We fit automation into hospital research buildings. A client's biobank needs insulated sample containers carried between its automatic stores, so we need a hospital logistics delivery robot that drives itself, takes a container from one station and hands it over at the next.

1. Volume: 40 a year.
2. Load: one container, 250 x 250 mm and 330 mm high, up to 15 kg. It may arrive 20 mm off centre.
3. Stations: their surfaces lie 950 to 1,100 mm above the floor. The robot must match each within 2 mm, parked 5 to 15 mm short of it.
4. Size when travelling: at most 650 mm wide, 1,000 mm long and 1,500 mm high. It turns on the spot within 1.2 m.
5. Mass: at most 150 kg empty.
6. Travel: 1.3 m/s on vinyl floors, with ramps of 1 in 20, sills of 5 mm and dips of 10 mm.
7. Energy: 10 hours' work on a charge. The client's dock has two spring contacts (24 V, 20 A, 40 N each) on the robot's centre line, 74 and 124 mm above the floor.
8. People: ISO 3691-4 applies. It must see people on every side, and nothing that moves may trap a hand.
9. Power failure: the load stays where it is. Staff can free a trapped hand and push the robot away.
10. Spills: containers drip. Up to 0.3 litre must stay off the electrics, also on a ramp.
11. Service: battery and drive wheels are changed with the upper body left on.
12. Cost: at most 24,000 euro to build, and 20,000 euro of tooling for the whole product.
13. The maker is a sheet-metal and machining job shop with two fitters. It can't fund steel moulds.

## Design

**What the numbers ask**

Robot and load come to about 125 + 15 = 140 kg, or 1,373 N. The stations need 150 mm of height adjustment; I provide 200, with the belt at 935 to 1,135. A safe stop at 1.2 m/s² takes 140 × 1.2 = 168 N at the floor. If a crown in the floor lifts the casters, each drive wheel carries half of everything, about 690 N.

**Three choices that set the layout**

| Question | Option | At the brief's limits | Verdict |
|---|---|---|---|
| Handover | Flat belt on a steel bed | 0.3 × 147 N × 27 mm = 1.2 N m | chosen |
| | Driven rollers | three under a 250 container means 83 pitch, six rollers in 430 | more parts, and gaps that drip |
| | Telescopic fork | needs slotted stations | the stations are given |
| Lift | Ball screw and two rails | 445 N along the screw | chosen |
| | Scissor, 300 arms, from 10° | 445 / tan 10° = 2,520 N | nearly six times the force |
| Drive axle | In the middle | turning circle 1,010 | chosen |
| | At the rear casters, 250 back | nose sweeps 739, circle 1,480 | misses 1.2 m |

**Keeping six wheels on the floor**

Two drive wheels between four unsprung casters would hang in a dip. So each wheel sits on a milled arm that pivots 130 ahead of the axle and is pressed down by a coil spring. It can drop 16 and rise 12.

The spring has 3 wire, 25 mean diameter and 12 coils, so about 4.3 N/mm. Fitted 41.5 short it gives 178 N, and 178 × 194/130 = 266 N at the wheel. With the unit's own weight that is about 320 N. Stopping then needs a grip of 168/640 = 0.26. The pivot lies 16 below the axle, so that braking takes only 84 × 46.5/130 = 30 N off each wheel, and the grip needed rises to 0.29.

A 5 mm sill is the hardest duty: its edge meets the wheel 24.5 nearer the arm's pivot, so it bears 320 × 130/105.5 = 394 N, and 394 N × 0.0245 m = 9.7 N m as a wheel starts to climb. A 24 V, 200 W servo through 15:1 gives 8.6 N m rated and 20 peak, so the climb briefly draws on the peak. At 200 rpm the 125 wheel runs at 1.31 m/s. Two 20 x 37 x 9 bearings carry the wheel, so the gearbox passes torque only.

**Raising a belt that hangs out in front**

About 30 kg of hood and conveyor rise with the container: 445 N. On a 5 mm lead that takes 0.39 N m at the screw and 0.13 at the motor after a 3:1 belt. The 100 W servo gives 0.32.

The worst tilt comes as a container crosses the nose roller, 454 ahead of the blocks. That is 67 N m, plus some 30 from the hood and 26 from the screw, which pushes up 59 behind the blocks. Over blocks 130 apart on two rails it is about 470 N a block, little for size 20. Both rail seats are milled in one set-up.

A toothed belt can break, so the motor's brake isn't enough. A second brake of 1 N m sits on the screw, which the load turns back with about 0.3.

**Hands, people and a flat battery**

Two safety scanners on opposite corners look out at 145 high, so their fields meet all round. The hood passes close to the tub's lips and comes down near its deck. Six safety edges that trip at 25 N cover those gaps, and a welded skirt closes off the lift with 4 to spare.

Without power, a hexagon key through the tub's rear wall winds the hood up against both brakes, 5 a turn. A release fed from the pack would leave the wheels braked once the pack is fully dead. So a knob in the base cover's rear wall opens both wheel brakes by hand, through two Bowden cables, and stays where it is turned. Each brake's lever takes 20 N. Round 230° of bends, at a friction of 0.15, the two ask 2 × 20 × 1.8 = 72 N. On the knob's drum of 5 radius that is 0.36 N m, or 24 N at the rim of the 30 knob.

**Where water goes**

A stainless tray under the belt spans the container's whole footprint. The tub's deck is one sheet with a rubber kerb round the skirt. The windows over the base electrics have kerbs and roofs.

**Forty a year without moulds**

An injection mould for the base cover alone would take the tooling sum. Seven vacuum-forming tools make the cover, four tub shells, bezel and rear surround. The hood shell and skirts are sheet bent hot, which needs only plain forms.

| Pieces | Material | Process | What it asks of the shape |
|---|---|---|---|
| Chassis plate, keel, bulkheads, webs | S235 | laser, bend, weld | flat blanks, 3.04 and 7.94 gauges |
| Deck, adapter, rail plate, carriage, trays | aluminium 6061 | laser, drill; seats milled | plate outlines |
| Drive arms, pivot and bearing blocks | aluminium 6061 | milling | bores from few set-ups |
| Shafts, pins, sleeves | C45 | turning | round sections |
| Cover, tub, bezel, surround | ABS | vacuum forming | drafted walls, a tub in four parts |
| Hood shell, skirts, tub deck | ABS sheet | hot bending | single curvature |
| Hoops, cross wall, lift skirt | aluminium 5052 | laser, bend | one thickness a piece |
| Liner, belt bed, drip tray | stainless 304 | laser, bend | thin, washable |
| End panels, noses, bumpers | PA12 | powder printing | pockets and pegs in one piece |
| Guide rollers | acetal | turning | plain rings |

Bought: gearmotors, screw, rails, casters, scanners, controllers, battery, brakes and hand gearbox.

**Cables, assembly and service**

The base's and the lift's electrics are wired on three trays at the bench, and the hood's on the back of its cross wall. Looms rise through one grommet, and a drag chain feeds the hood. The base, the lift module and the hood are built separately. Four M10 bolts and two dowels join module to base; eight M5 bolts hold the hood.

The battery slides out to the rear, once the rear panel and the stop behind the pack are unscrewed. A wheel comes off sideways with its skirt and one M6 screw removed. The tub's front and rear shells are doors, each with two screws.

**Check against the brief**

| Need | Verdict |
|---|---|
| 40 a year | no process needs a steel mould; whether two fitters can build 40 isn't shown, and the hours for one have to be worked out |
| Container, 15 kg | met: 271 between guide rollers, 359 under the mouth; belt drive 5 N m |
| 20 off centre | met: the cheeks take 24 |
| Stations 950 to 1,100 | met: 935 to 1,135 |
| 2 mm match; parking gap | to be tested |
| Envelope | met: 586 x 909 x 1,336, and 615 wide with the casters swung outward |
| Turn in 1.2 m | met: 1.01 m |
| 150 kg | met: about 125, estimated |
| 1.3 m/s; ramp | met: 1.31, and about 3 N m a wheel up the ramp; stopping down it needs a grip of 0.43, to be tested |
| Sill; dip | sill to be tested; the wheels follow a 10 dip, with 16 of drop, but the spring then leaves about 225 N on each, and a stop there needs a grip of 0.43: to be tested |
| 10 hours | to be tested: 1,440 Wh × 0.85 / 120 W = 10.2, before any ballast |
| Dock | met: pads on the centre line at 74 and 124; terminals and diode for 30 A; the contacts' 80 N asks a grip of 80/640 = 0.13 |
| ISO 3691-4; trapped hands | missed until the base is wider and carries ballast, since a lean on the hood can tip it; the rest, with trapped hands, to be tested |
| Load held without power | height met, by two brakes; the belt has no brake, only its gearhead's friction: to be tested |
| Freeing a hand; pushing away | to be tested; the wheel brakes open by hand with 24 N at the knob, with a dead pack as well |
| 0.3 litre on a ramp | to be tested: the tray holds 0.39, but the belt's bed starts 86 ahead of it, and water that runs off there lands on the tub |
| Service | met: the battery leaves to the rear and the wheels sideways, both under the base cover, which stays on with the upper body |
| Cost and tooling | not costed, so neither limit is shown: both sums must be worked out from suppliers' prices and shop hours before release; served by formed and bent skins, stock plate and bought drives |

Empty, it tips at about 1,226 × 215/1,336 = 197 N pushed sideways at the hood's top, at about 170 N with the casters swung inward, and at about 148 N with the hood raised as well. It carries no ballast. People will lean on the hood, so before release the whole base must become wider, with the scanners moving out as far as the casters so that they still see past them, and ballast must lie low in it, within 650 wide and 150 kg. The added mass costs grip and running time, so it needs stronger drive springs and a larger battery; a lean on the raised hood is then to be tested. The width and the ballast have still to be worked out, and the springs and the battery from them: a caster swung outward already reaches 215 + 92.5 = 307.5 from the middle, which leaves it 17 to move out. None of these changes is in the model yet: it still shows the narrower base with the scanners in their present places, no ballast, and the present springs and battery.

Trade-offs I accept:
- The lowest point is 24.5 off the floor, under the drive arms.
- The one-piece base cover comes off only after the upper module.
- The lift's brakes can't be opened by hand, so the key has to overcome them.
- The mouth leans back, so the container's top front edge stands 68 ahead of the face plate.

design.py (build123d, millimetres) builds the pieces and their assembly, and ends with product, the parts list, where each made piece names the folder of its shop programs. Its other words: bodies: what moves as one, the first standing still; joins: how the copies of a body hold; joints: a tree, each at 0 in the pose drawn; stops: copies that meet at the end of a range; couples: gears, screws, belts and cables; rolls: how it runs on the floor; springs: their two ends; cables: drawn only; order: each copy with the way it comes from, and how far; show: about six seconds of the product at work; along: threaded on before the wire is fixed; carries: the load of its use; yearly: how many are made in a year; spec: the ratings, loads, sizes and flows of such a product; drives: what moves each axis; tools: tool points with their payload; unit: two parts of one bought reducer or screw. Part 1 of 6:

FILE: design.py
"""Sample transfer robot: a differential-drive base, a lift in a tub, and a hooded belt conveyor."""
import functools
import math
from typing import NamedTuple

from build123d import *


# z is up, x is the robot's left, and the conveyor points to -y. Of a pair, copy 1 is the left or the front one.
SIDES = (1, -1)
UP, DOWN, LEFT, RIGHT, FRONT, REAR = (0, 0, 1), (0, 0, -1), (1, 0, 0), (-1, 0, 0), (0, -1, 0), (0, 1, 0)
HALF_TURN = [Location(), Rot(0, 0, 180)]  # the base repeats itself about z
ALONG_X = Rot(0, 90, 0)
BOTTOM = (Align.CENTER, Align.CENTER, Align.MIN)
TOP = (Align.CENTER, Align.CENTER, Align.MAX)
LEAD_IN = 0.5  # chamfer of bores, spigots and shaft ends
PITCH = {3: 0.5, 4: 0.7, 5: 0.8, 6: 1, 8: 1.25, 10: 1.5}  # ISO coarse threads
CLEAR = {3: 3.4, 4: 4.5, 5: 5.5, 6: 6.6, 8: 9, 10: 11}  # ISO 273 medium
SINK = {4: 9, 5: 11.2, 6: 13.5, 8: 18}  # countersinks for ISO 10642
CLINCH_HOLE, STANDOFF_HOLE, INSERT_HOLE = {4: 5.4, 6: 8.7}, 7.1, 5
THIN, SHEET, STOUT, LIGHT_PLATE, PLATE, MID_PLATE, THICK_PLATE, HEAVY_PLATE = 1.21, 1.52, 3.04, 4.76, 6.35, 7.94, 9.53, 12.7  # stock gauges


def tan(degrees):
    return math.tan(math.radians(degrees))


def cos(degrees):
    return math.cos(math.radians(degrees))


def sin(degrees):
    return math.sin(math.radians(degrees))


# ---------------------------------------------------------------- patterns of points and holes
def four(x, y, cx=0, cy=0):
    """The corners of a rectangle of half sizes x and y."""
    return [(cx + i * x, cy + j * y) for j in (-1, 1) for i in SIDES]


def both(points):
    """Points of the left side, then their mirror images."""
    return [(side * x, *rest) for side in SIDES for x, *rest in points]


def opposite(points):
    """Points, then the same after half a turn about z."""
    return [(side * x, side * y) for side in SIDES for x, y in points]


def square_on(circle, cx=0, cy=0):
    """Four points on a bolt circle, at 45 degrees."""
    return four(circle / 2 * cos(45), circle / 2 * cos(45), cx, cy)


def at_x(x, points):
    return [(x, y, z) for y, z in points]


def at_y(y, points):
    return [(x, y, z) for x, z in points]


def at_z(z, points):
    return [(x, y, z) for x, y in points]


def on(plane, points):
    return [tuple(plane.from_local_coords(p)) for p in points]


def flat(place, points):
    """Where points of a placed piece lie, seen from above."""
    return [tuple((place * Pos(*p)).position)[:2] for p in points]


class Holes(NamedTuple):
    spots: list  # mouths
    out: tuple  # the way the mouths face
    d: float
    depth: float
    kind: str = "plain"  # plain, tapped or reamed
    blind: bool = False
    sink: float = 0


def clear(spots, out, m, depth):
    return Holes(spots, out, CLEAR[m], depth)


def sunk(spots, out, m, depth):
    return Holes(spots, out, CLEAR[m], depth, sink=SINK[m])


def tapped(spots, out, m, depth, blind=False):
    return Holes(spots, out, m, depth, "tapped", blind)


def reamed(spots, out, d, depth, blind=False):
    return Holes(spots, out, d, depth, "reamed", blind, d + 2 * LEAD_IN)


def drilled_depth(h):
    """A blind hole is drilled on past its thread or its reamed length."""
    return h.depth + h.blind * (3 * PITCH[h.d] if h.kind == "tapped" else 0.5 if h.kind == "reamed" else 0)


def core(h):
    """The drill that goes before a tap or a reamer."""
    return round(h.d - PITCH[h.d] + 0.01, 1) if h.kind == "tapped" else h.d - 0.2 if h.kind == "reamed" else h.d


def seats(spots, out, frames=(Location(),)):
    """Places at these spots with z pointing out, in each frame."""
    return [frame * Plane(spot, z_dir=out).location for frame in frames for spot in spots]


def bore(*patterns):
    """Cuts patterns of holes into the piece that is being built."""
    for h in patterns:
        with Locations(*seats(h.spots, h.out)):
            Cylinder(h.d / 2, h.depth, align=TOP, mode=Mode.SUBTRACT)
            if drilled_depth(h) > h.depth:
                Cylinder(core(h) / 2, drilled_depth(h), align=TOP, mode=Mode.SUBTRACT)
            if h.blind and h.kind == "reamed":
                with Locations((0, 0, -drilled_depth(h))):
                    Cone(0, core(h) / 2, 0.3 * core(h), align=TOP, mode=Mode.SUBTRACT)
            if h.sink:
                Cone(h.d / 2, h.sink / 2, (h.sink - h.d) / 2, align=TOP, mode=Mode.SUBTRACT)


def block(x, y, z, mode=Mode.ADD):
    """A box between pairs of coordinates."""
    with Locations((min(x), min(y), min(z))):
        Box(*(abs(b - a) for a, b in (x, y, z)), align=Align.MIN, mode=mode)


def rounded(points, radius):
    """A polygon with round corners; a third number is that corner's own radius."""
    turn = sum(a[0] * b[1] - a[1] * b[0] for a, b in zip(points, points[1:] + points[:1]))
    with BuildSketch() as outline:
        Polygon(*[p[:2] for p in (points if turn > 0 else points[::-1])], align=None)
        for x, y, *own in points:
            if r := own[0] if own else radius:
                fillet(outline.vertices().sort_by_distance((x, y, 0))[0], r)
    return outline.sketch


def folded(points, t, r=None):
    """The section of a bent sheet with inside radius r: the points run along one face, and the sheet lies to their left."""
    r, corners = r or t, [Vector(p) for p in points]
    ways = [(b - a).normalized() for a, b in zip(corners, corners[1:])]
    near, far = [], []
    for k, p in enumerate(corners):
        a, b = ways[max(k - 1, 0)], ways[min(k, len(ways) - 1)]
        q = p + Vector(-a.Y - b.Y, a.X + b.X) * (t / (1 + a.dot(b)))
        radii = (0, 0) if k in (0, len(ways)) else (r + t, r) if a.cross(b).Z > 0 else (r, r + t)
        near.append((p.X, p.Y, radii[0]))
        far.append((q.X, q.Y, radii[1]))
    return rounded(near + far[::-1], 0)


def drafted(foot, land, depth, grow, z0, z1):
    """A solid through two rounded rectangles a depth apart, grown sideways, and taken from z0 to z1."""
    gx, glow, ghigh = (grow * math.hypot(1, (b - a) / depth) for a, b in zip(foot[:3], land[:3]))
    with BuildPart() as body:
        for z in (z0, z1):
            x, low, high, r = (a + (b - a) * z / depth for a, b in zip(foot, land))
            with BuildSketch(Plane.XY.offset(z)), Locations((0, (low - glow + high + ghigh) / 2)):
                RectangleRounded(2 * (x + gx), high + ghigh - low + glow, r + (2 * gx + glow + ghigh) / 4)
        loft(ruled=True)
    return body.part


def turned(profile):
    """The half section of a round piece from (diameter, z) corners; a third number is that corner's chamfer."""
    with BuildSketch(Plane.XZ) as section:
        Polygon(*[(d / 2, z) for d, z, *_ in profile], align=None)
        for d, z, *size in profile:
            if size:
                chamfer(section.vertices().sort_by_distance((d / 2, z, 0))[0], size[0])
    return section.sketch


def sleeve(bore_d, outer, length, edge=0.3):
    return [(bore_d, 0, edge), (outer, 0, edge), (outer, length, edge), (bore_d, length, edge)]


# ---------------------------------------------------------------- sizes: base cover, lights, skirts and end panels
WALL = 3  # formed and hot-bent ABS
COVER_X, COVER_Y, COVER_R = 284, 432, 79  # half sizes and corner at the lower edge
COVER_Z0, COVER_Z1, COVER_DRAFT = 160, 367, 3
COWL_X, COWL_Y, COWL_R, COWL_BLEND = 224, -374, 69, 20  # scanner cowls, front left and rear right
SHOULDER_Z, SHOULDER = 318, (276, -436, 434, 130)  # the shoulder rises from the crease to the tub's foot: its half width, front, rear and corner at this height
SHOULDER_OVER, CREASE_R = 2, 8  # how far its top stands out past that foot
HATCH_X, HATCH_Y, HATCH_R = 163, 305, 19  # opening for the deck, and to reach the fuses and plugs
SEAL_BAND, SEAL_T = 6, 4  # foam tape on the cover, round its top and round the hatch; the adapter plate squeezes it by a third
STRIP_Z, STRIP_H, STRIP_PROUD, STRIP_WALL, BUMPER_H = 183, 18, 7, 1.5, 26
SIDE_STRIP, END_STRIP, STRIP_GAP, STRIP_FEED = 682, 380, 0.5, 120  # lengths from the bumpers; where the lead comes in
CONTROL_Z, CONTROL_PITCH, CONTROL_D = 265, 44, 22  # a row of controls in the cover's rear wall
CONTROL_LENGTHS = {"Main fuse": 40, "Isolator": 40, "Brake release": 40, "Sounder": 30, "Charge socket": 34}  # behind that wall, from left to right
SCAN_Z, SCAN_SLOT_Z = 145, 140  # each scanner looks along its side and its end of the base through a slot under the cover's edge
SKIRT_X, SKIRT_Y, SKIRT_R, SKIRT_TOP = 279, 427, 74, COVER_Z0 - 1  # it slides out under the cover
SKIRT_END, SKIRT_STEP_Y, SKIRT_WRAP_X = -215, (-40, -25), 200  # it stops short of both scanners' fields
CLEARANCE_Z, ARCH_Z, ARCH_Y, ARCH_SLANT, ARCH_R = 40, 130, 166, 18, 26
LUG_W, LUG_REACH, LUG_H, LUG_HOLE = 32, 22, 12, 12  # bonded blocks
SKIRT_SPACER = 20
SKIRT_LUG_SPOTS = [(-120, SKIRT_SPACER), (0, 0), (140, 0), (325, 0)]  # y, and how far under the chassis plate
PANEL_X, PANEL_FOOT_X, PANEL_DEPTH = 126, 104, 26
PANEL_EAR_T, PANEL_EAR_Y, PANEL_SCREW_ZS = 8, 67, (60, 84)  # its ears are screwed to the keel's sides
PAD_W, PAD_H, PAD_T, PAD_ZS, PAD_SCREW_X = 38, 20, THICK_PLATE, (74, 124), 10  # charging pads
PAD_WINDOW, RING_TERMINAL_T, RING_TERMINAL_LEAD = 10, 1.2, (0, 7.2, 12)  # each lead is screwed straight onto its pad
SONAR_X, SONAR_ZS, SONAR_D, SONAR_FACE, SONAR_TOE, SCOOP_X, SCOOP_Z = 64, (74, 116), 18, 25, 22, (40, 88), (54, 136)

# ---------------------------------------------------------------- sizes: chassis
CHASSIS_Z, CHASSIS_T, CHASSIS_X, CHASSIS_Y, CHASSIS_R = 158, MID_PLATE, 274, 422, 69
CHASSIS_TOP = CHASSIS_Z + CHASSIS_T
KEEL_X, KEEL_Y = 90, 372
BULKHEAD_Y, BULKHEAD_FLANGE, BULKHEAD_X, BULKHEAD_WINDOW = 160, 35, 235, (160, 192, 322)
WEB_X, WEB_H, WEB_RIM = 192, 160, 30
COVER_POST = 10  # standoffs in the bulkheads' flanges carry the cover
DECK_Z, DECK_T, DECK_X, DECK_Y, DECK_WINDOW = COVER_Z1 - WALL - COVER_POST + STOUT, HEAVY_PLATE, 160, 200, (124, 160)
DECK_BOLTS, COVER_SCREWS = four(100, 180), four(222, 180)
MODULE_BOLTS, MODULE_DOWELS = four(142, 120), both([(142, 0)])  # four M10 and two 8 H7 carry the top module
BATTERY_X, BATTERY_Y, BATTERY_H, BATTERY_Z = 83, 150, 113, CLEARANCE_Z + STOUT
BATTERY_REAR = 300  # the pack reaches further behind the axle than ahead of it
BATTERY_PAD, BATTERY_STOP_H, BATTERY_STOP_SCREW_Y, BATTERY_STOP_SLOT = (140, 36, 6), 44, 38, 6
BATTERY_STOP_Z, BATTERY_STOP_X = 118, KEEL_X - STOUT - 0.5  # it slides out over the nuts for the panels, with play for the bends and the coats
BATTERY_PLUG, BATTERY_PLUG_Z = (84, 14, 20), 20  # a blind-mate plug on its front face
OUTLET_X, OUTLET_YS, OUTLET_H = 54, (-BATTERY_Y - 37, -BATTERY_Y - 1), 49  # the socket for it; a pack that is put in backward meets it with its handle
OUTLET_SCREWS, OUTLET_LEAD_Y = both([(46, -170)]), -180
OUTLET_LEAD_XS = {"plus": -44, "minus": -30, "data": 16, "charge minus": 30, "charge plus": 44}
CASTER_X, CASTER_Y, CASTER_D, CASTER_W, CASTER_TRAIL, CASTER_BOLTS = 215, 250, 125, 32, 30, four(30, 40)
SCANNER_AT, SCANNER_Z, SCANNER_BODY_Z, SCANNER_TOP, SCANNER_R, SCANNER_BACK = (230, -380), 97, 166, 249, 51, 53  # as far out as its cowl allows
SCANNER_SCREWS, SCANNER_FOOT = both([(24, 225)]), both([(20, SCANNER_BACK + 19)])
SCANNER_PLUGS = both([(14, 30)])  # supply and safe outputs; Ethernet
TRAY_X, TRAY_Y, TRAY_MID, TRAY_LIFT, TRAY_BOLTS = 125, 100, 298, 8, four(113, 88)
TRAY_TOP = TRAY_LIFT + LIGHT_PLATE

# ---------------------------------------------------------------- sizes: drive units
# Along the wheel's axis they count outward from the arm's inner face.
WHEEL_D, WHEEL_W, TRACK, RIM_D, DISH_D = 125, 40, 445, 105, 84
AXLE_Z, ARM_X, ARM_T = WHEEL_D / 2, 154, 25
PIVOT_Y, PIVOT_Z = -130, -16  # a long arm with a low pivot, so that braking takes little load off the wheel
PIVOT_D, BUSH_D, BUSH_FLANGE, PIVOT_BOSS, ARM_BOSS = 12, 16, 2, 16, 38
DROOP, BUMP = 7, 5.5  # degrees: the wheel drops 16 and rises 12; a 20 sill under the front casters takes 11
SPRING_Y, TAIL_Z, TAIL_END = 64, (8, 24), 84
TAIL_SLOT, TAIL_SLOT_YS = 13, (60, 70)  # it clears the spring's rod by 1.5 or more over the whole swing
SPRING_D, SPRING_WIRE, SPRING_COILS, SPRING_FREE = 28, 3, 12, 113  # 180 N fitted; with the unit's weight, 320 N under the wheel, and 215 N on that sill
HANG = CHASSIS_Z - AXLE_Z  # from the axle up to the chassis
BUFFER_D, BUFFER_T, ROD_D, ROD_GUIDE_D = 20, 6, 10, 19
BUMP_Z = PIVOT_Z + (TAIL_Z[1] - PIVOT_Z) / cos(BUMP) + (SPRING_Y + BUFFER_D / 2 - PIVOT_Y) * tan(BUMP)
DROOP_Z = PIVOT_Z + (TAIL_Z[0] - PIVOT_Z) / cos(DROOP) - (SPRING_Y + math.sqrt(BUFFER_D ** 2 - TAIL_SLOT ** 2) / 2 - PIVOT_Y) * tan(DROOP)
CLEVIS_X, CLEVIS_Y, CLEVIS_H, CLEVIS_SLOT_Z, CLEVIS_BOLTS = 25, 18, HANG - PIVOT_Z, 34, both([(14, 0)])
CLEVIS_DOWELS = [(0, -11), (0, 11)]  # a round dowel places the block, and a diamond pin behind it sets the wheel's toe
DOWEL_D, DOWEL_L, DOWEL_DEPTH, DOWEL_PLAY = 6, 16, 10, 0.03
DIAMOND_LAND, DIAMOND_W = 1, 4  # its lands bear sideways only, so the two holes' distance may be 0.09 off
DIAMOND_SHANK_D, DIAMOND_SHANK_L = 8, DOWEL_DEPTH - 0.2  # wider than its head, so that the chassis plate shuts it in
CLEVIS_GAP = ARM_T / 2 + BUSH_FLANGE + 0.1
PILOT_D, GEARBOX_BOLTS, GEARBOX_L, GEARBOX_H, MOTOR_U, WHEEL_RATIO = 46, square_on(62), 56, 32, -30, 15
HOUSING_U, HOUSING_FLANGE, HOUSING_FLANGE_D, BARREL_D = (10, 62), 6, 74, 48
RING_GRIP, BUSH_GRIP, DOWEL_GRIP, JOURNAL_GRIP, PLUG_GRIP = 0.02, 0.04, 0.02, 0.01, 0.09  # N7 seats, s7 bushes, undersize reamers, k5 journals, roller plugs
WHEEL_BEARING, BEARING_US, SEAL_W = (20, 37, 9), (10, 46), 7  # 6904-2RS, and a 25 x 37 x 7 lip seal
SEAL_U = BEARING_US[1] + WHEEL_BEARING[2]
HUB_U, SEAL_D, INPUT_D, INPUT_U = (64, 84), 25, 14, -44
TREAD_U = TRACK / 2 - ARM_X - WHEEL_W / 2
HUB_KEY, INPUT_KEY = (6, 16, 74, 3.5), (5, 25, -24, 3)  # DIN 6885 A: width, length, middle, depth of the seat
MOTOR_ZS = (45, 123, 158, 183)  # gearbox neck, stator, brake and encoder end here, over the axle

# ---------------------------------------------------------------- sizes: tub
ADAPTER_Z, ADAPTER_T = DECK_Z + DECK_T, MID_PLATE
MODULE_Z = FOOT_Z = ADAPTER_Z + ADAPTER_T  # what the lift and the tub stand on
TRIM_T, TRIM_W, TRIM_BOND = 10, 10, 0.1  # the trim rings the adapter plate, and reaches down to the cover
FOOT_X, FOOT_FRONT, FOOT_REAR, TUB_R = 256, -329, 350, 78
LEAN_FRONT, LEAN_SIDE, LEAN_REAR = 11, 3, 6
TUB_EDGE_R, FLANGE, SEAM_DEPTH, SEAM_GAP = 8, 36, 93, 1.5
RIM_SLOPE = 6  # the side shells' lips rise inward, for their draft
RIM, RIM_RADII = [(-440, 761), (-358, 781), (-238, 922), (440, 809)], (60, 90)  # y, z: the rim seen from the side
LIP, LIP_R = [(264, -394), (272, -225), (267, 384)], 66  # x, y: the lip's inner edge seen from above
EDGE_YS, EDGE_PEAK_Z, EDGE_REACH, EDGE_H, EDGE_GRIP = (-312, 300), 915, 6.5, 4, 3  # a safety edge on each side's lip, all along the hood
SILL_Y, SILL_T, CAMERA, CAMERA_AT = -355, 3, (150, 28, 24), (0, -371)  # the deck's front sill, and the depth camera on it
CAMERA_SCREWS = both([(45, 0)])  # from below
KERB_W, KERB_H = 12, 6  # round the hood's skirt
LAMP_X, LAMP_Z, LAMP_D, LAMP_HOLE = -122, 678, 76, 24  # lit button on the front
DECK_BUTTONS, DECK_BUTTON_D, LEAD_HOLE = [(212, 353), (208, 320)], 16, 12
STOP_X, STOP_Z, STOP_HOLE = 110, 700, 22.5  # mushroom buttons on the rear
POST, POST_L, POSTS = 30, 372, four(197, 260, 0, 10)  # mid frame
RING_Z = MODULE_Z + POST_L
RING_TOP, RING_X, RING_YS, RING_WINDOW = RING_Z + LIGHT_PLATE, 264, (-386, 376), (172, 292)
FOOT_SCREWS = [(234, y) for y in (-170, 10, 190)]  # of a side shell
FOOT_PINS = {"front": both([(110, -307)]), "rear": both([(90, 328)])}  # the end shells stand on pins, and are the service doors
FOOT_PIN_L, FOOT_PIN_HOLE, DOOR_LIFT, ACCESS_HOLE = 10, 6.5, 3.5, 10  # a door's two screws are reached through plugged holes in the deck
TUB_LUG_HOLE, TUB_LUG_REACH, TUB_LUG_H, FRONT_LUG_X, SIDE_LUG_Y = 22, 32, 8, 120, 230
STAY_YS, STAY_H, STAY_W, STAY_FOOT, STAY_SCREWS = (-140, 50), 100, (22, 8), (58, 9.5), [(0, 32), (0, 49)]  # they back the tall sides
INNER_RIM_T, LOW_SPACER, HIGH_SPACER, RIM_RAMP = 4, 12, 50, (230, 286)  # the ramp lies under the hood
LOW_SPACERS, HIGH_SPACERS = both([(228, y) for y in (-285, -60, 170)]), both([(160, 308), (50, 358)])
ADAPTER_WINDOW, WINDOW_YS, WINDOW_KERB = (200, 90), (-231, 255), 6  # each has a kerb and a roof: the upper tray in front, the drip shield behind
SHIELD, SHIELD_SCREWS = (248, 118), four(116, 45)
GROMMET_AT, GROMMET_HOLE, UPPER_TRAY_MID = (-60, -40), 40, -185

# ---------------------------------------------------------------- sizes: lift
# They count from the foot of the rail plate's front face.
LIFT_Y, STROKE, OVERRUN = 40, 200, 5  # the buffers lie so far past both ends of the working stroke
RAIL_PLATE_X, RAIL_PLATE_T, RAIL_PLATE_H = 118, HEAVY_PLATE, 460
RAIL_X, RAIL_W, RAIL_H, RAIL_Z, RAIL_L, RAIL_PITCH, RAIL_SEAT = 80, 20, 17.5, 36, 420, 60, 1  # size 20 profile rail
RAIL_BOLT_ZS = [RAIL_Z + RAIL_PITCH * (k + 0.5) for k in range(RAIL_L // RAIL_PITCH)]
RUNNER_H, RUNNER_W, RUNNER_L, RUNNER_ZS, RUNNER_BOLTS = 30, 44, 77.5, (80, 210), four(16, 18)
CARRIAGE_Y, CARRIAGE_X, CARRIAGE_T, CARRIAGE_Z0 = RAIL_SEAT - RUNNER_H, 121, THICK_PLATE, 48
ARM_BOLT_ZS, ARM_REACH, HOOD_DOWEL_Y = (140, 270, 350, 440), (-262, 155), -245
HOOD_BOLT_YS = (137, 148)  # behind the roof's edge: a straight driver reaches them through the rear hoop
HOOD_LUG, HOOD_LUG_SCREWS, HOOD_LUG_DROPS = (30, HEAVY_PLATE, 50), both([(8, 0)]), (28, 41)  # the hood's front is bolted to the cheeks' ends, from under the bezel
HOOD_DOWEL_SLOT = (3, 5.3)  # the hood is set down a little ahead, and those bolts draw it home
SCREW_Y, SCREW_D, SCREW_LEAD, LOCK_THREAD, PULLEY_END = 45, 16, 5, (32, 44), 10
NUT_Z, NUT_D, NUT_BOLTS, BRACKET_X, BRACKET_H, BRACKET_BOLT_X = 150, 28, square_on(38), 25, 30, 14  # flanged nut 1605
LIFT_BUFFER_T, SLOT_X, SLOT_R = 10, 27, 8
SLOT_Z = (NUT_Z - OVERRUN - LIFT_BUFFER_T, NUT_Z + BRACKET_H + STROKE + OVERRUN + LIFT_BUFFER_T)
SUPPORT_X, SUPPORT_END, SUPPORT_BOLT_X, FOOT_BLOCK_Z, TOP_BLOCK_Z = 34, 71, 24, (46, 68), (400, 416)
SUPPORT_SEAT, SUPPORT_GROOVE = 12, 2 * SUPPORT_X + 0.1  # the blocks' seat in the rail plate's back, which is sized from the plate's front as the rails' seats are
SCREW_BRAKE, SCREW_BRAKE_BOLTS, SCREW_TOP = (50, 24), square_on(42), 432  # a second brake, on the screw's own end
HAND_BOX_Z, HAND_JOURNAL, HAND_HUB_D, HAND_SHAFT_D, HAND_NECK = (80, 126), (15, 128), 26, 14, (18, 20)  # a bevel gearbox on the screw, to wind the hood up by hand
HAND_Z, HAND_FEATHER = sum(HAND_BOX_Z) / 2, (5, 25, 3)  # DIN 6885 A: width, length, depth of the seat
HAND_HUB_NECK = (22, 6)  # the hub runs in the gearbox's own bearings
KEY_TUBE, KEY_HOLE = (22, 240), 16  # a tube leads the key to that gearbox from a plugged hole in the tub's rear wall
HAND_KEY, KEY_HANDLE, KEY_AT, KEY_CLIP_XS = (8, 9.2, 350), (20, 110), (12, 580), (-110, 110)  # across flats, shank, length; it lies in clips, so far off that wall and so high
THRUST_BEARING, THRUST_Z, TOP_BEARING, CAP_BOLTS, CAP_D, CAP_T = (12, 28, 8), 51, (10, 26, 8), square_on(38), 48, 4  # 7001 pair, 6000
CAP_GAP = 0.5  # under the cap's flange, so that its spigot always clamps the pair's outer rings
LIFT_BELT_Z, LIFT_TEETH, LIFT_BELT_PITCH, LIFT_MOTOR_X = 20, (60, 20), 3, 70.9  # belt 267-3M
MOTOR_PLATE_BOLTS, LIFT_MOTOR_SLIDE = both([(25, 15)]), (7, 2)  # in, for the belt to pass the flanges, which takes 5; and out, to tension it
LIFT_MOTOR_BOLTS, LIFT_PILOT, LIFT_MOTOR_ZS = square_on(46)[::3], 30, (72, 106, 128)  # 40 flange, 30 pilot, 8 shaft
LIFT_PLUG_XS = (-6, 6)
GUSSET_X, GUSSET_T, GUSSET_REACH, GUSSET_H = 110, HEAVY_PLATE, 130, 330
GUSSET_BOLT_ZS, GUSSET_BOLT_YS, FOOT_BOLT_XS = (30, 165, 300), (50, 108), (-60, 0, 60)
SWITCH_X, SWITCH_SCREWS = -40.5, [(0, -8), (0, 8)]  # they sense the nut bracket across 1.5
SWITCH_ZS = (NUT_Z - OVERRUN / 2, NUT_Z + 26, NUT_Z + BRACKET_H + STROKE + OVERRUN / 2)  # lower limit, hood down, upper limit
ANCHOR_X, ANCHOR_Z, ANCHOR_SCREWS = -78, 276, both([(16, 0)])  # fixed end of the drag chain

# ---------------------------------------------------------------- sizes: hood
HOOD_X, HOOD_Z0, HOOD_Z1, HOOD_R = 262, 848, 1336, 80
HOOD_MID = (HOOD_Z0 + HOOD_Z1) / 2
FACE_Y, FACE_LEAN, BACK_Y, BACK_LEAN, HOOD_GAP = -270, 11.5, 205, 8, 0.6  # the end planes of the shell at half height
BELLY_SLOPE, BELLY_X, HEEL, HEEL_SLANT = 4.5, 150, (232, 908), 32  # the belly falls toward the rear, where its heel is cut back
BEZEL_DEPTH, SURROUND_DEPTH, RING_DRAFT, RING_LAND, RING_EDGE_R = 40, 56, 3, 17, 7
RING_FOOT_X, RING_FOOT_TOP, RING_FOOT_LOW = 28, 24, 25  # width of the rings at their foot
FACE_T, MOUTH_X, MOUTH_Z, BAY_Y = 4, 147, 1294, -45
BEZEL_SCREWS, BEZEL_BLOCK_H, TRIM_PLAY = four(247, 130), 14, 0.3  # the blocks seat on the face, not the trimmed edge
FLOOR_Z, FLOOR_T, FLOOR_X, FLOOR_YS = 853, PLATE, 182, (-311, 222)
FLOOR_TOP = FLOOR_Z + FLOOR_T
HOOP_X, HOOP_R, HOOP_FOOT, REAR_HOOP_IN, REAR_HOOP_WINDOW = HOOD_X - WALL - 0.3, 78, 34, 14, (188, 190)
FRONT_FOOT_X, FRONT_FOOT_SCREWS, REAR_FOOT_X, REAR_FOOT_SCREWS = (159, 182), both([(170.5, -297), (170.5, -286)]), 110, both([(80, 203)])
SHELL_SCREWS, SURROUND_SCREWS, SURROUND_POST = four(HOOD_X - WALL - LUG_HOLE, 105), four(206, 150), 25
SHELL_PEG_ZS, SHELL_PEG, SHELL_PEG_BLOCK = (945, 1092, 1239), (8, 10), (24, 18, 30)  # the shell's front edge plugs into the front hoop
SHELL_PEG_X, SHELL_PEG_GAP, SHELL_PEG_SLOT = 248, 3.5, (12, 8.4)
BELLY_BLOCK_X, BELLY_BLOCK_YS, BELLY_BLOCK_W, BELLY_GRIP = 159, (-255, 150), 16, 5  # the belly is screwed up to the floor
HOOD_EDGE, BEZEL_EDGE_AT, SURROUND_EDGE_AT, EDGE_WRAP = (12, 14), 20, 36, 45  # safety edges under both end rings, so far out on them and so far round their corners
BELLY_EDGE_X, BELLY_EDGE_Y, BELLY_EDGE_L = 176, -305, 470  # and along the belly
SURROUND_FLOOR = SURROUND_POST - REAR_HOOP_IN - STOUT + WALL
VENTS, VENT_L, VENT_W = [(x, y) for x in (-65, 65) for y in range(-160, -79, 20)], 100, 8
LINER_X, LINER_Z, LINER_FLANGE, LINER_LAP, LINER_SCREWS = 149, (960, 1296), 24, 20, four(163, 120, 0, 1120)
TIE_D, TIES = 16, both([(163, 1300)])  # from the cross wall to the rear hoop
BEAM_AT, READER_Y, SENSOR_STUD, SENSOR_WINDOW, SENSOR_FLANGE = (-97, 1011), -150, 24, (28, 12), 2
WALL_X, WALL_Z, WALL_TAB, WALL_SCREW_Y, STOP_PAD = 176, (945, 1310), (139, 157), -30, (264, 20, 8)
GUARD_X, GUARD_YS, GUARD_H, GUARD_FLANGE, GUARD_SCREW_XS = 146, (-238, 201), 300, 20, (-115, 0, 115)  # skirt under the hood
GUARD_LAP, GUARD_LIP = 22, 10
GUARD_GAP = 4  # to the deck and its kerb: too narrow for a finger, and the welded box holds 1
CHAIN_AT, CHAIN_HOLE, CHAIN_BORE, CHAIN_SCREWS = (ANCHOR_X, 153), 32, 22, both([(24, 0)])  # where the drag chain meets the hood floor

# ---------------------------------------------------------------- sizes: conveyor
BELT_Z, BELT_X, BELT_T, ROLLER_D = 935, 138, 2, 52
ROLLER_Z = BELT_Z - BELT_T - ROLLER_D / 2
NOSE_ROLLER_Y, DRIVE_ROLLER_Y = -428, 2  # the drive roller lies behind the cross wall
ROLLER_BORE, PLUG_D, PLUG_L, ROLLER_CROWN, CROWN_L = 44, 45, 12, 0.5, 50
SIDE_X, SIDE_T, SIDE_TIP, SIDE_END, SIDE_Z, SIDE_FOOT_Y = 141, THICK_PLATE, -466, 28, (879, 938), -272
SIDE_STEP = (-427, BELT_Z - 3)  # ahead of the guide bar it stays under the belt, and the nose's cheek stands over it
SIDE_MID, SIDE_OUT = SIDE_X + SIDE_T / 2, SIDE_X + SIDE_T
ROLLER_BEARING, STUB_D, STUB_HOLE, TAKE_UP = (12, 28, 8), 16, 20, 15  # 6001-2RS
BEARING_GAP, BEARING_FLOAT = 0.3, 0.5  # from a bearing to the side plate, and to the floor of its seat
TAKE_UP_Y, TAKE_UP_H, TAKE_UP_T, TAKE_UP_BOLTS = (-20, 52), 40, 14, [(33, -11), (33, 11)]
TAKE_UP_DOWELS, TAKE_UP_WAY = (31, 46), DOWEL_D + 0.05  # two dowels in each block run in a milled slot, and hold the roller's height
JACK_Y, JACK_L, JACK_SCREW_L = -351, 16, 45
JACK_BOLTS = [(0, -12), (0, 12)]
CROSSBAR_D, CROSSBARS, BED_YS, BED_SCREWS = 20, [(y, 895) for y in (-262, -170, -78)], (-392, -28), [(y, 922) for y in (-290, -185, -80)]
SIDE_FOOT_YS = (-235, -120, 5)
GUIDE_W, GUIDE_T, GUIDE_YS, GUIDE_ROLLER_D, GUIDE_ROLLER_H = 14, MID_PLATE, (SIDE_STEP[0], -55), 20, 8
GUIDE_PITCH = 47
GUIDE_ROLLER_YS = [-420 + GUIDE_PITCH * k for k in range(8)]
GUIDE_SCREW_YS = tuple(GUIDE_ROLLER_YS[k] + GUIDE_PITCH / 2 for k in (2, 4, 6))
DRIP_X, DRIP_YS, DRIP_H = SIDE_X - 0.5, (-306, 58), 13  # from side plate to side plate
BELT_MOTOR_Y, BELT_MOTOR_X, BELT_MOTOR_BOLTS, BELT_PULLEY_X, BELT_TEETH, BELT_PITCH = 99.5, 157, square_on(70), 167, 20, 5  # belt 295-5M
DRIVE_FLAT = (1, 12)  # depth and length of the flats for the pulleys' set screws
BELT_MOTOR_FOOT = [(173, BELT_MOTOR_Y + y) for y in (-22, 22)]
BELT_MOTOR_SLIDE = (9, 3)  # in, for the belt to pass the flanges, which takes 7.2; and out, to tension it
BELT_BRACKET_YS = (32, BELT_MOTOR_Y + 33)  # the motor's bracket is the back of the belt guard too
BELT_GUARD_X, BELT_GUARD_W, BELT_GUARD_WALL, BELT_GUARD_GRIP = 192, 47, 2, 4
BELT_GUARD_SCREWS = [(y, ROLLER_Z) for y in (42, 60)]  # between the belt's runs
NOSE_X, NOSE_TIP_X, NOSE_Y, NOSE_Z, NOSE_R, NOSE_FLARE = 202, 198, -462, (877, 962), 6, (158, -395)
NOSE_CHEEK, NOSE_CHEEK_Z = [(149, -456), (136.5, SIDE_STEP[0] - 1)], BELT_Z + 2  # it carries the flare on to the guide rollers
MARKER_AT, MARKER = (180, 912), (22, 24, 34)
NOSE_PEGS, PEG_D, PEG_HOLE, NOSE_CABLE = [(188, 897), (188, 944)], 7, 9, (183, 920)
MOUTH_BEAM_AT = (-161, GUIDE_ROLLER_YS[0] + GUIDE_PITCH / 2, 950.5)  # in the right nose: it looks between the first two guide rollers, ahead of a load that is home
BEAM_POST, BEAM_INSERT = 10, (4, 6)  # it is screwed to two posts under the nose's roof, with threaded inserts
NOSE_SCREW_U, NOSE_GRIP = 18, 4.5  # one screw from below, so far behind the roller, holds a nose to its bearing block
NOSE_SCREW = (SIDE_OUT + TAKE_UP_T / 2, NOSE_ROLLER_Y + NOSE_SCREW_U)
NOSE_SCREW_Z = ROLLER_Z - TAKE_UP_H / 2 - NOSE_GRIP

FACE_PLANE = Plane((0, FACE_Y, HOOD_MID), (1, 0, 0), (0, -cos(FACE_LEAN), sin(FACE_LEAN)))
BACK_PLANE = Plane((0, BACK_Y, HOOD_MID), (-1, 0, 0), (0, cos(BACK_LEAN), sin(BACK_LEAN)))
BELLY_START = FACE_Y - (HOOD_MID - HOOD_Z0) * tan(FACE_LEAN)
BELLY_PLANE = Plane((0, BELLY_START, HOOD_Z0), RIGHT, (0, -sin(BELLY_SLOPE), -cos(BELLY_SLOPE)))  # its y runs to the rear
COVER_REAR = Plane((0, COVER_Y, COVER_Z0), (-1, 0, 0), (0, cos(COVER_DRAFT), sin(COVER_DRAFT)))
TUB_FRONT = Plane((0, FOOT_FRONT, FOOT_Z), (1, 0, 0), (0, -cos(LEAN_FRONT), -sin(LEAN_FRONT)))
TUB_REAR = Plane((0, FOOT_REAR, FOOT_Z), (-1, 0, 0), (0, cos(LEAN_REAR), -sin(LEAN_REAR)))


def up_face(z, lean=FACE_LEAN, behind=0):
    """A height over the floor, measured from the middle up a leaning end of the hood, or up a plane behind it."""
    return (z - HOOD_MID + behind * sin(lean)) / cos(lean)


def belly_z(y):
    """The height of the belly's outer face."""
    return HOOD_Z0 - (y - BELLY_START) * tan(BELLY_SLOPE)


# ---------------------------------------------------------------- sizes: electrics
class Unit(NamedTuple):
    tray: str
    at: tuple
    size: tuple
    plugs: int


UNITS = {
    "Computer": Unit("front", (-40, -17), (115, 115, 50), 10),
    "Safety controller": Unit("front", (78, 0), (50, 110, 70), 16),
    "Inertial sensor": Unit("front", (72, -78), (36, 36, 16), 1),
    "Network switch": Unit("front", (-50, 68), (80, 44, 28), 6),
    "Charge diode": Unit("front", (55, 76), (50, 28, 22), 8),
    "Motor controller": Unit("rear", (0, -58), (140, 70, 36), 10),
    "First contactor": Unit("rear", (78, 58), (36, 42, 50), 6),
    "Second contactor": Unit("rear", (78, 8), (36, 42, 50), 6),
    "Precharge relay": Unit("rear", (-15, 84), (64, 22, 22), 3),
    "Lift drive": Unit("upper", (52, 30), (100, 76, 36), 8),
    "Router": Unit("upper", (52, -56), (84, 60, 26), 3),
    "Terminal block": Unit("upper", (-70, 0), (44, 140, 30), 18),
}
BOARD_LIFT, BOARD_T, BOARD_R = 8, 1.6, 3
SONAR_L, LAMP_L, STOP_L, DECK_BUTTON_L, CAMERA_PLUG_L = 20, 38, 46, 28, 10  # behind their panels
SWITCH_SIZE, ANCHOR_SIZE, BEAM_SIZE, READER_SIZE = (28, 9, 12), (22, 34, 36), (34, 16, 20), (36, 40, 22)
POWER_BOARD, POWER_BOARD_AT, POWER_BOARD_SCREWS = (136, 76), (-42, 26), four(63, 33)
POWER_PLUGS = {"in": (-52, -8), "loop": (-30, 26), "top": (-10, 26), "computer": (12, 26), "safety": (30, 26), "lights": (48, 26), "dim": (54, -22)}
IO_BOARD, IO_BOARD_AT, IO_BOARD_SCREWS = (110, 70), (-60, 1130), four(50, 30)
IO_PLUGS = {"in": (34, -26), "drive": (-32, -26), "sender": (-36, 26), "receiver": (-20, 26), "mouth": (-4, 26), "marker": (12, 26), "reader": (32, 26)}
BELT_DRIVE = Unit("wall", (80, 1100), (70, 56, 28), 3)


def ears(unit):
    """The screw holes of a boxed unit, about its own middle."""
    length, width, _ = unit.size
    return four(length / 2 + 7, width / 2 - 10) if width > 65 else both([(length / 2 + 7, 0)])


def plugs(unit):
    """Its sockets, in one row or two along its longer side."""
    length, width, _ = unit.size
    rows = 2 if unit.plugs > 3 else 1
    count, long, short = unit.plugs // rows, max(length, width), min(length, width)
    spots = [(long * ((k + 0.5) / count - 0.5), short * ((row + 0.5) / rows - 0.5)) for row in range(rows) for k in range(count)]
    return spots if length >= width else [(b, a) for a, b in spots]


def unit_screws(tray):
    return [(u.at[0] + x, u.at[1] + y) for u in UNITS.values() if u.tray == tray for x, y in ears(u)]


# ---------------------------------------------------------------- where the sub-assemblies stand
ARMS = [Pos(side * (ARM_X + ARM_T / 2), 0, AXLE_Z) for side in SIDES]
AXLES = [turn * Pos(ARM_X, 0, AXLE_Z) * ALONG_X for turn in HALF_TURN]  # z outward, x down
CLEVISES = [arm * Pos(0, PIVOT_Y, PIVOT_Z) for arm in ARMS]
CASTERS = [Pos(x, y, CHASSIS_Z) for x, y in four(CASTER_X, CASTER_Y)]
SCANNERS = [turn * Pos(*SCANNER_AT) * Rot(0, 0, 45) for turn in HALF_TURN]  # each looks along its -y
PANELS = [turn * Pos(0, -SKIRT_Y) for turn in HALF_TURN]
TRAYS = {"front": Pos(0, -TRAY_MID, CHASSIS_TOP + TRAY_TOP), "rear": Pos(0, TRAY_MID, CHASSIS_TOP + TRAY_TOP), "upper": Pos(0, UPPER_TRAY_MID, MODULE_Z + TRAY_TOP)}
LIFT = Pos(0, LIFT_Y, MODULE_Z)
SPINDLE = LIFT * Pos(0, SCREW_Y)
LIFT_MOTOR = SPINDLE * Pos(LIFT_MOTOR_X, 0, FOOT_BLOCK_Z[0])
HAND_INPUT = SPINDLE * Plane((0, 0, HAND_Z), LEFT, REAR).location
HAND_FACE = SUPPORT_END - SCREW_Y
CARRIAGE_TOP = FLOOR_Z - MODULE_Z
CHEEK_X = CARRIAGE_X + CARRIAGE_T / 2
HOOD_LUGS = [Pos(side * CHEEK_X, LIFT_Y + ARM_REACH[0] - HOOD_LUG[1] / 2, FLOOR_Z) for side in SIDES]
WALL_BACK = Plane((0, BAY_Y + STOUT, 0), (1, 0, 0), REAR)  # its y points down
POWER_PLACE = TRAYS["rear"] * Pos(*POWER_BOARD_AT, BOARD_LIFT)
IO_PLACE = WALL_BACK.location * Pos(IO_BOARD_AT[0], -IO_BOARD_AT[1], BOARD_LIFT)
BELT_DRIVE_PLACE = WALL_BACK.location * Pos(BELT_DRIVE.at[0], -BELT_DRIVE.at[1], BOARD_LIFT)
SWITCHES = [LIFT * Plane((SWITCH_X, RAIL_PLATE_T, z), LEFT, REAR).location for z in SWITCH_ZS]
ANCHOR = LIFT * Plane((ANCHOR_X, RAIL_PLATE_T, ANCHOR_Z), LEFT, REAR).location
PADS = [PANELS[0] * Plane((0, PAD_T - 1, z), LEFT, FRONT).location for z in PAD_ZS]
PAD_BACKS = [pad * Rot(180, 0, 0) for pad in PADS]
SKIRT_LUGS = [turn * Pos(SKIRT_X - WALL, y, CHASSIS_Z - drop - LUG_H) * Rot(0, 0, 90) for turn in HALF_TURN for y, drop in SKIRT_LUG_SPOTS]
SHELL_LUGS = [BACK_PLANE.location * Pos(math.copysign(HOOD_X - WALL, x), y, -REAR_HOOP_IN) * Rot(0, 0, math.copysign(90, x)) for x, y in SHELL_SCREWS]


def tub_wall(foot, lean):
    """How far out the inside of a tub wall lies at the frame ring."""
    return abs(foot) + (RING_TOP - FOOT_Z) * tan(lean) - WALL / cos(lean)


FRONT_LUGS = [Pos(side * FRONT_LUG_X, -tub_wall(FOOT_FRONT, LEAN_FRONT), RING_TOP) for side in SIDES]
SIDE_LUGS, STAYS = ([Pos(side * tub_wall(FOOT_X, LEAN_SIDE), y, RING_TOP) * Rot(0, 0, side * 90) for side in SIDES for y in ys] for ys in ([SIDE_LUG_Y], STAY_YS))
REAR_LUGS = [Pos(side * STOP_X, tub_wall(FOOT_REAR, LEAN_REAR), RING_TOP) * Rot(0, 0, 180) for side in SIDES]  # they take the blow on the stop buttons
STAY_SPOTS = [p for stay in STAYS for p in flat(stay, STAY_SCREWS)]
FRONT_LUG_SCREWS, SIDE_LUG_SCREWS, REAR_LUG_SCREWS = ([flat(lug, [(0, TUB_LUG_HOLE)])[0] for lug in lugs] for lugs in (FRONT_LUGS, SIDE_LUGS, REAR_LUGS))
TUB_LUG_SCREWS, ALL_FOOT_PINS = FRONT_LUG_SCREWS + SIDE_LUG_SCREWS + REAR_LUG_SCREWS, FOOT_PINS["front"] + FOOT_PINS["rear"]
SHIELD_PLACE = Pos(0, WINDOW_YS[1], MODULE_Z + LOW_SPACER)
SHIELD_SPOTS = flat(SHIELD_PLACE, SHIELD_SCREWS)
SKIRT_SCREWS = [flat(lug, [(0, LUG_HOLE)])[0] for lug in SKIRT_LUGS]
PANEL_SCREWS, BATTERY_STOP_SCREWS = [(PANEL_EAR_Y, z) for z in PANEL_SCREW_ZS], [(-BATTERY_STOP_SCREW_Y, BATTERY_STOP_Z + z) for z in (-12, 12)]
BATTERY_STOPS = [turn * Pos(0, -end - BATTERY_PAD[2]) for turn, end in zip(HALF_TURN, (BATTERY_Y, BATTERY_REAR))]
GUARD_SCREW_Y = (GUARD_YS[1] - GUARD_YS[0]) / 2 + GUARD_FLANGE / 2 + 1
GUARDS = [Pos(0, sum(GUARD_YS) / 2, FLOOR_Z) * turn for turn in HALF_TURN]


def strip_place(half, start):
    """On the cover's drafted wall, by a bumper: x along the wall, y up it, z out of it."""
    return Pos(0, -half + (STRIP_Z - COVER_Z0) * tan(COVER_DRAFT), STRIP_Z) * Rot(90 - COVER_DRAFT, 0, 0) * Pos(start, 0)


END_STRIPS = [turn * strip_place(COVER_Y, COVER_R - COVER_X + STRIP_GAP) for turn in HALF_TURN]
SIDE_STRIPS = [turn * Rot(0, 0, 90) * strip_place(COVER_X, COVER_Y - COVER_R - STRIP_GAP) * Rot(0, 0, 180) for turn in HALF_TURN]


def sonar_plane(side, z):
    """The facet of a scoop in an end panel: the heads look inward, across each other."""
    return Plane((side * SONAR_X, (SCOOP_X[1] - SONAR_X) * tan(SONAR_TOE), z), z_dir=(-side * sin(SONAR_TOE), -cos(SONAR_TOE), 0))


SONARS = [sonar_plane(side, z).location for side in SIDES for z in SONAR_ZS]
LAMP = TUB_FRONT.location * Pos(LAMP_X, (LAMP_Z - FOOT_Z) / cos(LEAN_FRONT))

STOPS = [TUB_REAR.location * Pos(-side * STOP_X, (STOP_Z - FOOT_Z) / cos(LEAN_REAR)) for side in SIDES]
KEY_PORT = TUB_REAR.location * Pos(0, HAND_Z / cos(LEAN_REAR))
KEY_REST = TUB_REAR.location * Pos(0, (KEY_AT[1] - FOOT_Z) / cos(LEAN_REAR))
BUTTONS = [Pos(x, y, RING_TOP + HIGH_SPACER + INNER_RIM_T) for x, y in DECK_BUTTONS]
CONTROLS = {name: COVER_REAR.location * Pos((k - 2) * CONTROL_PITCH, CONTROL_Z - COVER_Z0) for k, name in enumerate(CONTROL_LENGTHS)}
RIM_TOP = RING_TOP + LOW_SPACER + INNER_RIM_T
CAMERA_PLACE = Pos(*CAMERA_AT, RIM_TOP + SILL_T)
EDGE_PLANE = Plane((LIP[1][0], 0, EDGE_PEAK_Z), REAR, (cos(LEAN_SIDE), 0, -sin(LEAN_SIDE)))  # the left lip's inner edge lies in it
BEAMS = [Plane((side * (LINER_X + THIN), *BEAM_AT), UP, (side, 0, 0)).location for side in SIDES]
MOUTH_BEAM = Plane(MOUTH_BEAM_AT, REAR, RIGHT).location
READER = Pos(0, READER_Y, LINER_Z[1] + THIN)
SENSOR_STUDS = both([(SENSOR_STUD, 0)])
BEAM_POSTS = on(Plane(MOUTH_BEAM).offset(SENSOR_FLANGE), SENSOR_STUDS)
ROLLER_ENDS = [Plane((0, y, ROLLER_Z), (0, way, 0), (side, 0, 0)).location for y, way in ((NOSE_ROLLER_Y, 1), (DRIVE_ROLLER_Y, -1)) for side in SIDES]  # z outward
JACKS = [Plane((side * SIDE_OUT, JACK_Y, ROLLER_Z), REAR, (side, 0, 0)).location for side in SIDES]
GUIDE_ROLLERS = both([(SIDE_MID, y) for y in GUIDE_ROLLER_YS])
GUIDE_TOP = SIDE_Z[1] + GUIDE_T
BELT_MOTOR = Pos(BELT_MOTOR_X, BELT_MOTOR_Y, ROLLER_Z) * ALONG_X
NOSE_SEATS = both([(x, up_face(z)) for x, z in NOSE_PEGS])
LINER_FRONT, REAR_HOOP_FRONT = FACE_PLANE.offset(-FACE_T - STOUT), BACK_PLANE.offset(-REAR_HOOP_IN - STOUT)  # the hoops' inner faces
LINER_FRONT_SCREWS = [(x, up_face(z)) for x, z in LINER_SCREWS]
SHELL_PEGS = [Plane((side * (HOOD_X - WALL), LINER_FRONT.intersect(Axis((0, 0, z), REAR)).Y + SHELL_PEG_GAP, z), (0, 0, side), FRONT).location for side in SIDES for z in SHELL_PEG_ZS]
SHELL_PEG_SEATS = both([(SHELL_PEG_X, up_face(z, behind=FACE_T)) for z in SHELL_PEG_ZS])
BELLY_SCREWS = [(side * BELLY_BLOCK_X, y) for y in BELLY_BLOCK_YS for side in SIDES]
BELLY_EDGES = [Plane((side * BELLY_EDGE_X, BELLY_EDGE_Y, belly_z(BELLY_EDGE_Y)), LEFT, BELLY_PLANE.y_dir).location for side in SIDES]  # z along each, y down
TIE_END = REAR_HOOP_FRONT.intersect(Axis((0, 0, TIES[0][1]), REAR)).Y
TIE_ENDS = [tuple(Vector(p) + BACK_PLANE.z_dir * STOUT) for p in at_y(TIE_END, TIES)]  # on the rear hoop's outer face


# ================================================================ base: covers
@functools.cache
def cover_body(inset=0, below=0):
    """The base cover as a solid, so far inside its outer face and so far past its lower edge."""
    grow = below * tan(COVER_DRAFT) - inset / cos(COVER_DRAFT)
    with BuildPart() as body:
        with BuildSketch(Plane.XY.offset(COVER_Z0 - below)) as plan:
            RectangleRounded(2 * (COVER_X + grow), 2 * (COVER_Y + grow), COVER_R + grow)
            with Locations(*opposite([(COWL_X, COWL_Y)])):
                Circle(COWL_R + grow)
            on_cowl = [v for v in plan.vertices() if v.X * v.Y < 0]
            fillet([v for v in on_cowl if min(abs(abs(v.X) - COVER_X - grow), abs(abs(v.Y) - COVER_Y - grow)) < 0.01], COWL_BLEND - grow)
        extrude(amount=COVER_Z1 - COVER_Z0 + below + 5, taper=COVER_DRAFT)
        top, rise = (FOOT_X + SHOULDER_OVER, FOOT_FRONT - SHOULDER_OVER, FOOT_REAR + SHOULDER_OVER, TUB_R + SHOULDER_OVER), COVER_Z1 - SHOULDER_Z
        with Locations((0, 0, SHOULDER_Z)):
            add(drafted(SHOULDER, top, rise, -inset, COVER_Z0 - below - SHOULDER_Z - 1, rise - inset), mode=Mode.INTERSECT)
        fillet([e for e in body.edges() if COVER_Z0 + 50 < e.bounding_box().min.Z and e.bounding_box().max.Z < COVER_Z1 - inset - 5], CREASE_R - inset)
        fillet(body.faces().sort_by(Axis.Z)[-1].edges(), CREASE_R - inset)
    return body.part


COVER_HOLES = [clear(at_z(COVER_Z1, COVER_SCREWS), UP, 4, WALL), Holes([tuple(place.position) for place in CONTROLS.values()], tuple(COVER_REAR.z_dir), CONTROL_D + 0.5, WALL + 0.5),
               *[Holes([tuple((s * Pos(STRIP_FEED, 0)).position)], tuple(s.z_axis.direction), 6, WALL + 0.5) for s in END_STRIPS + SIDE_STRIPS]]


def make_base_cover():
    with BuildPart() as cover:
        add(cover_body())
        add(cover_body(WALL, 10), mode=Mode.SUBTRACT)
        with BuildSketch(Plane.XY.offset(COVER_Z1)):
            RectangleRounded(2 * HATCH_X, 2 * HATCH_Y, HATCH_R)
        extrude(amount=-2 * WALL, mode=Mode.SUBTRACT)
        bore(*COVER_HOLES)
    return cover.part


def diffuser_section():
    """An opal channel over the LED tape: across the strip, and out from the cover."""
    half, w = STRIP_H / 2, STRIP_WALL
    return [(half, 0), (half, STRIP_PROUD - 2), (half - 2, STRIP_PROUD), (2 - half, STRIP_PROUD), (-half, STRIP_PROUD - 2), (-half, 0), (w - half, 0),
            (w - half, STRIP_PROUD - 2.6), (2.6 - half, STRIP_PROUD - w), (half - 2.6, STRIP_PROUD - w), (half - w, STRIP_PROUD - 2.6), (half - w, 0)]


def diffuser(length):
    with BuildPart() as strip:
        with BuildSketch(Plane.YZ):
            Polygon(*diffuser_section(), align=None)
        extrude(amount=length, dir=LEFT)
    return strip.part


def make_side_diffuser():
    return diffuser(SIDE_STRIP)


def make_end_diffuser():
    return diffuser(END_STRIP)


def make_bumper():
    """A quarter ring on the cover's corner, in line with the light strips."""
    inner = [COVER_R - (STRIP_Z + z - COVER_Z0) * tan(COVER_DRAFT) for z in (-BUMPER_H / 2, BUMPER_H / 2)]
    with BuildPart() as bumper:
        with BuildSketch(Plane.XZ):
            add(rounded([(inner[0], -BUMPER_H / 2, 0), (inner[0] + STRIP_PROUD, -BUMPER_H / 2), (inner[1] + STRIP_PROUD, BUMPER_H / 2), (inner[1], BUMPER_H / 2, 0)], 4))
        revolve(axis=Axis.Z, revolution_arc=90)
    return bumper.part


def make_skirt():
    """One side and the corner behind it, with the arches over the casters. It is screwed on from below, and comes off for a tyre change."""
    with BuildPart() as skirt:
        with BuildSketch(Plane.XY.offset(CLEARANCE_Z)):
            add(folded([(SKIRT_X, SKIRT_END - 5), (SKIRT_X, SKIRT_Y), (SKIRT_WRAP_X, SKIRT_Y)], WALL, SKIRT_R - WALL))
        extrude(amount=SKIRT_TOP - CLEARANCE_Z)
        with BuildSketch(Plane.YZ):
            apron = [(ARCH_Y, CLEARANCE_Z, 8), (ARCH_Y + ARCH_SLANT, ARCH_Z, ARCH_R)]
            top = [(COVER_Y, ARCH_Z), (COVER_Y, SKIRT_TOP), (SKIRT_STEP_Y[1], SKIRT_TOP, 6), (SKIRT_STEP_Y[0], SCAN_SLOT_Z, 6), (SKIRT_END, SCAN_SLOT_Z, 4), (SKIRT_END, ARCH_Z, 4)]
            add(rounded(apron + top + both(apron)[:1:-1], 0))
        extrude(amount=COVER_X, mode=Mode.INTERSECT)
    return skirt.part


def lug(reach, hole, height, lean=0):
    """A block that is bonded to a wall at y = 0 and screwed down."""
    with BuildPart() as part:
        with BuildSketch():
            add(rounded([(-LUG_W / 2, -5, 0), (LUG_W / 2, -5, 0), (LUG_W / 2, reach), (-LUG_W / 2, reach)], 6))
        extrude(amount=height)
        split(bisect_by=Plane((0, 0, 0), z_dir=(0, cos(lean), sin(lean))), keep=Keep.TOP)
        bore(Holes([(0, hole, height)], UP, 4.8, height))
    return part.part


def make_lug():
    return lug(LUG_REACH, LUG_HOLE, LUG_H)
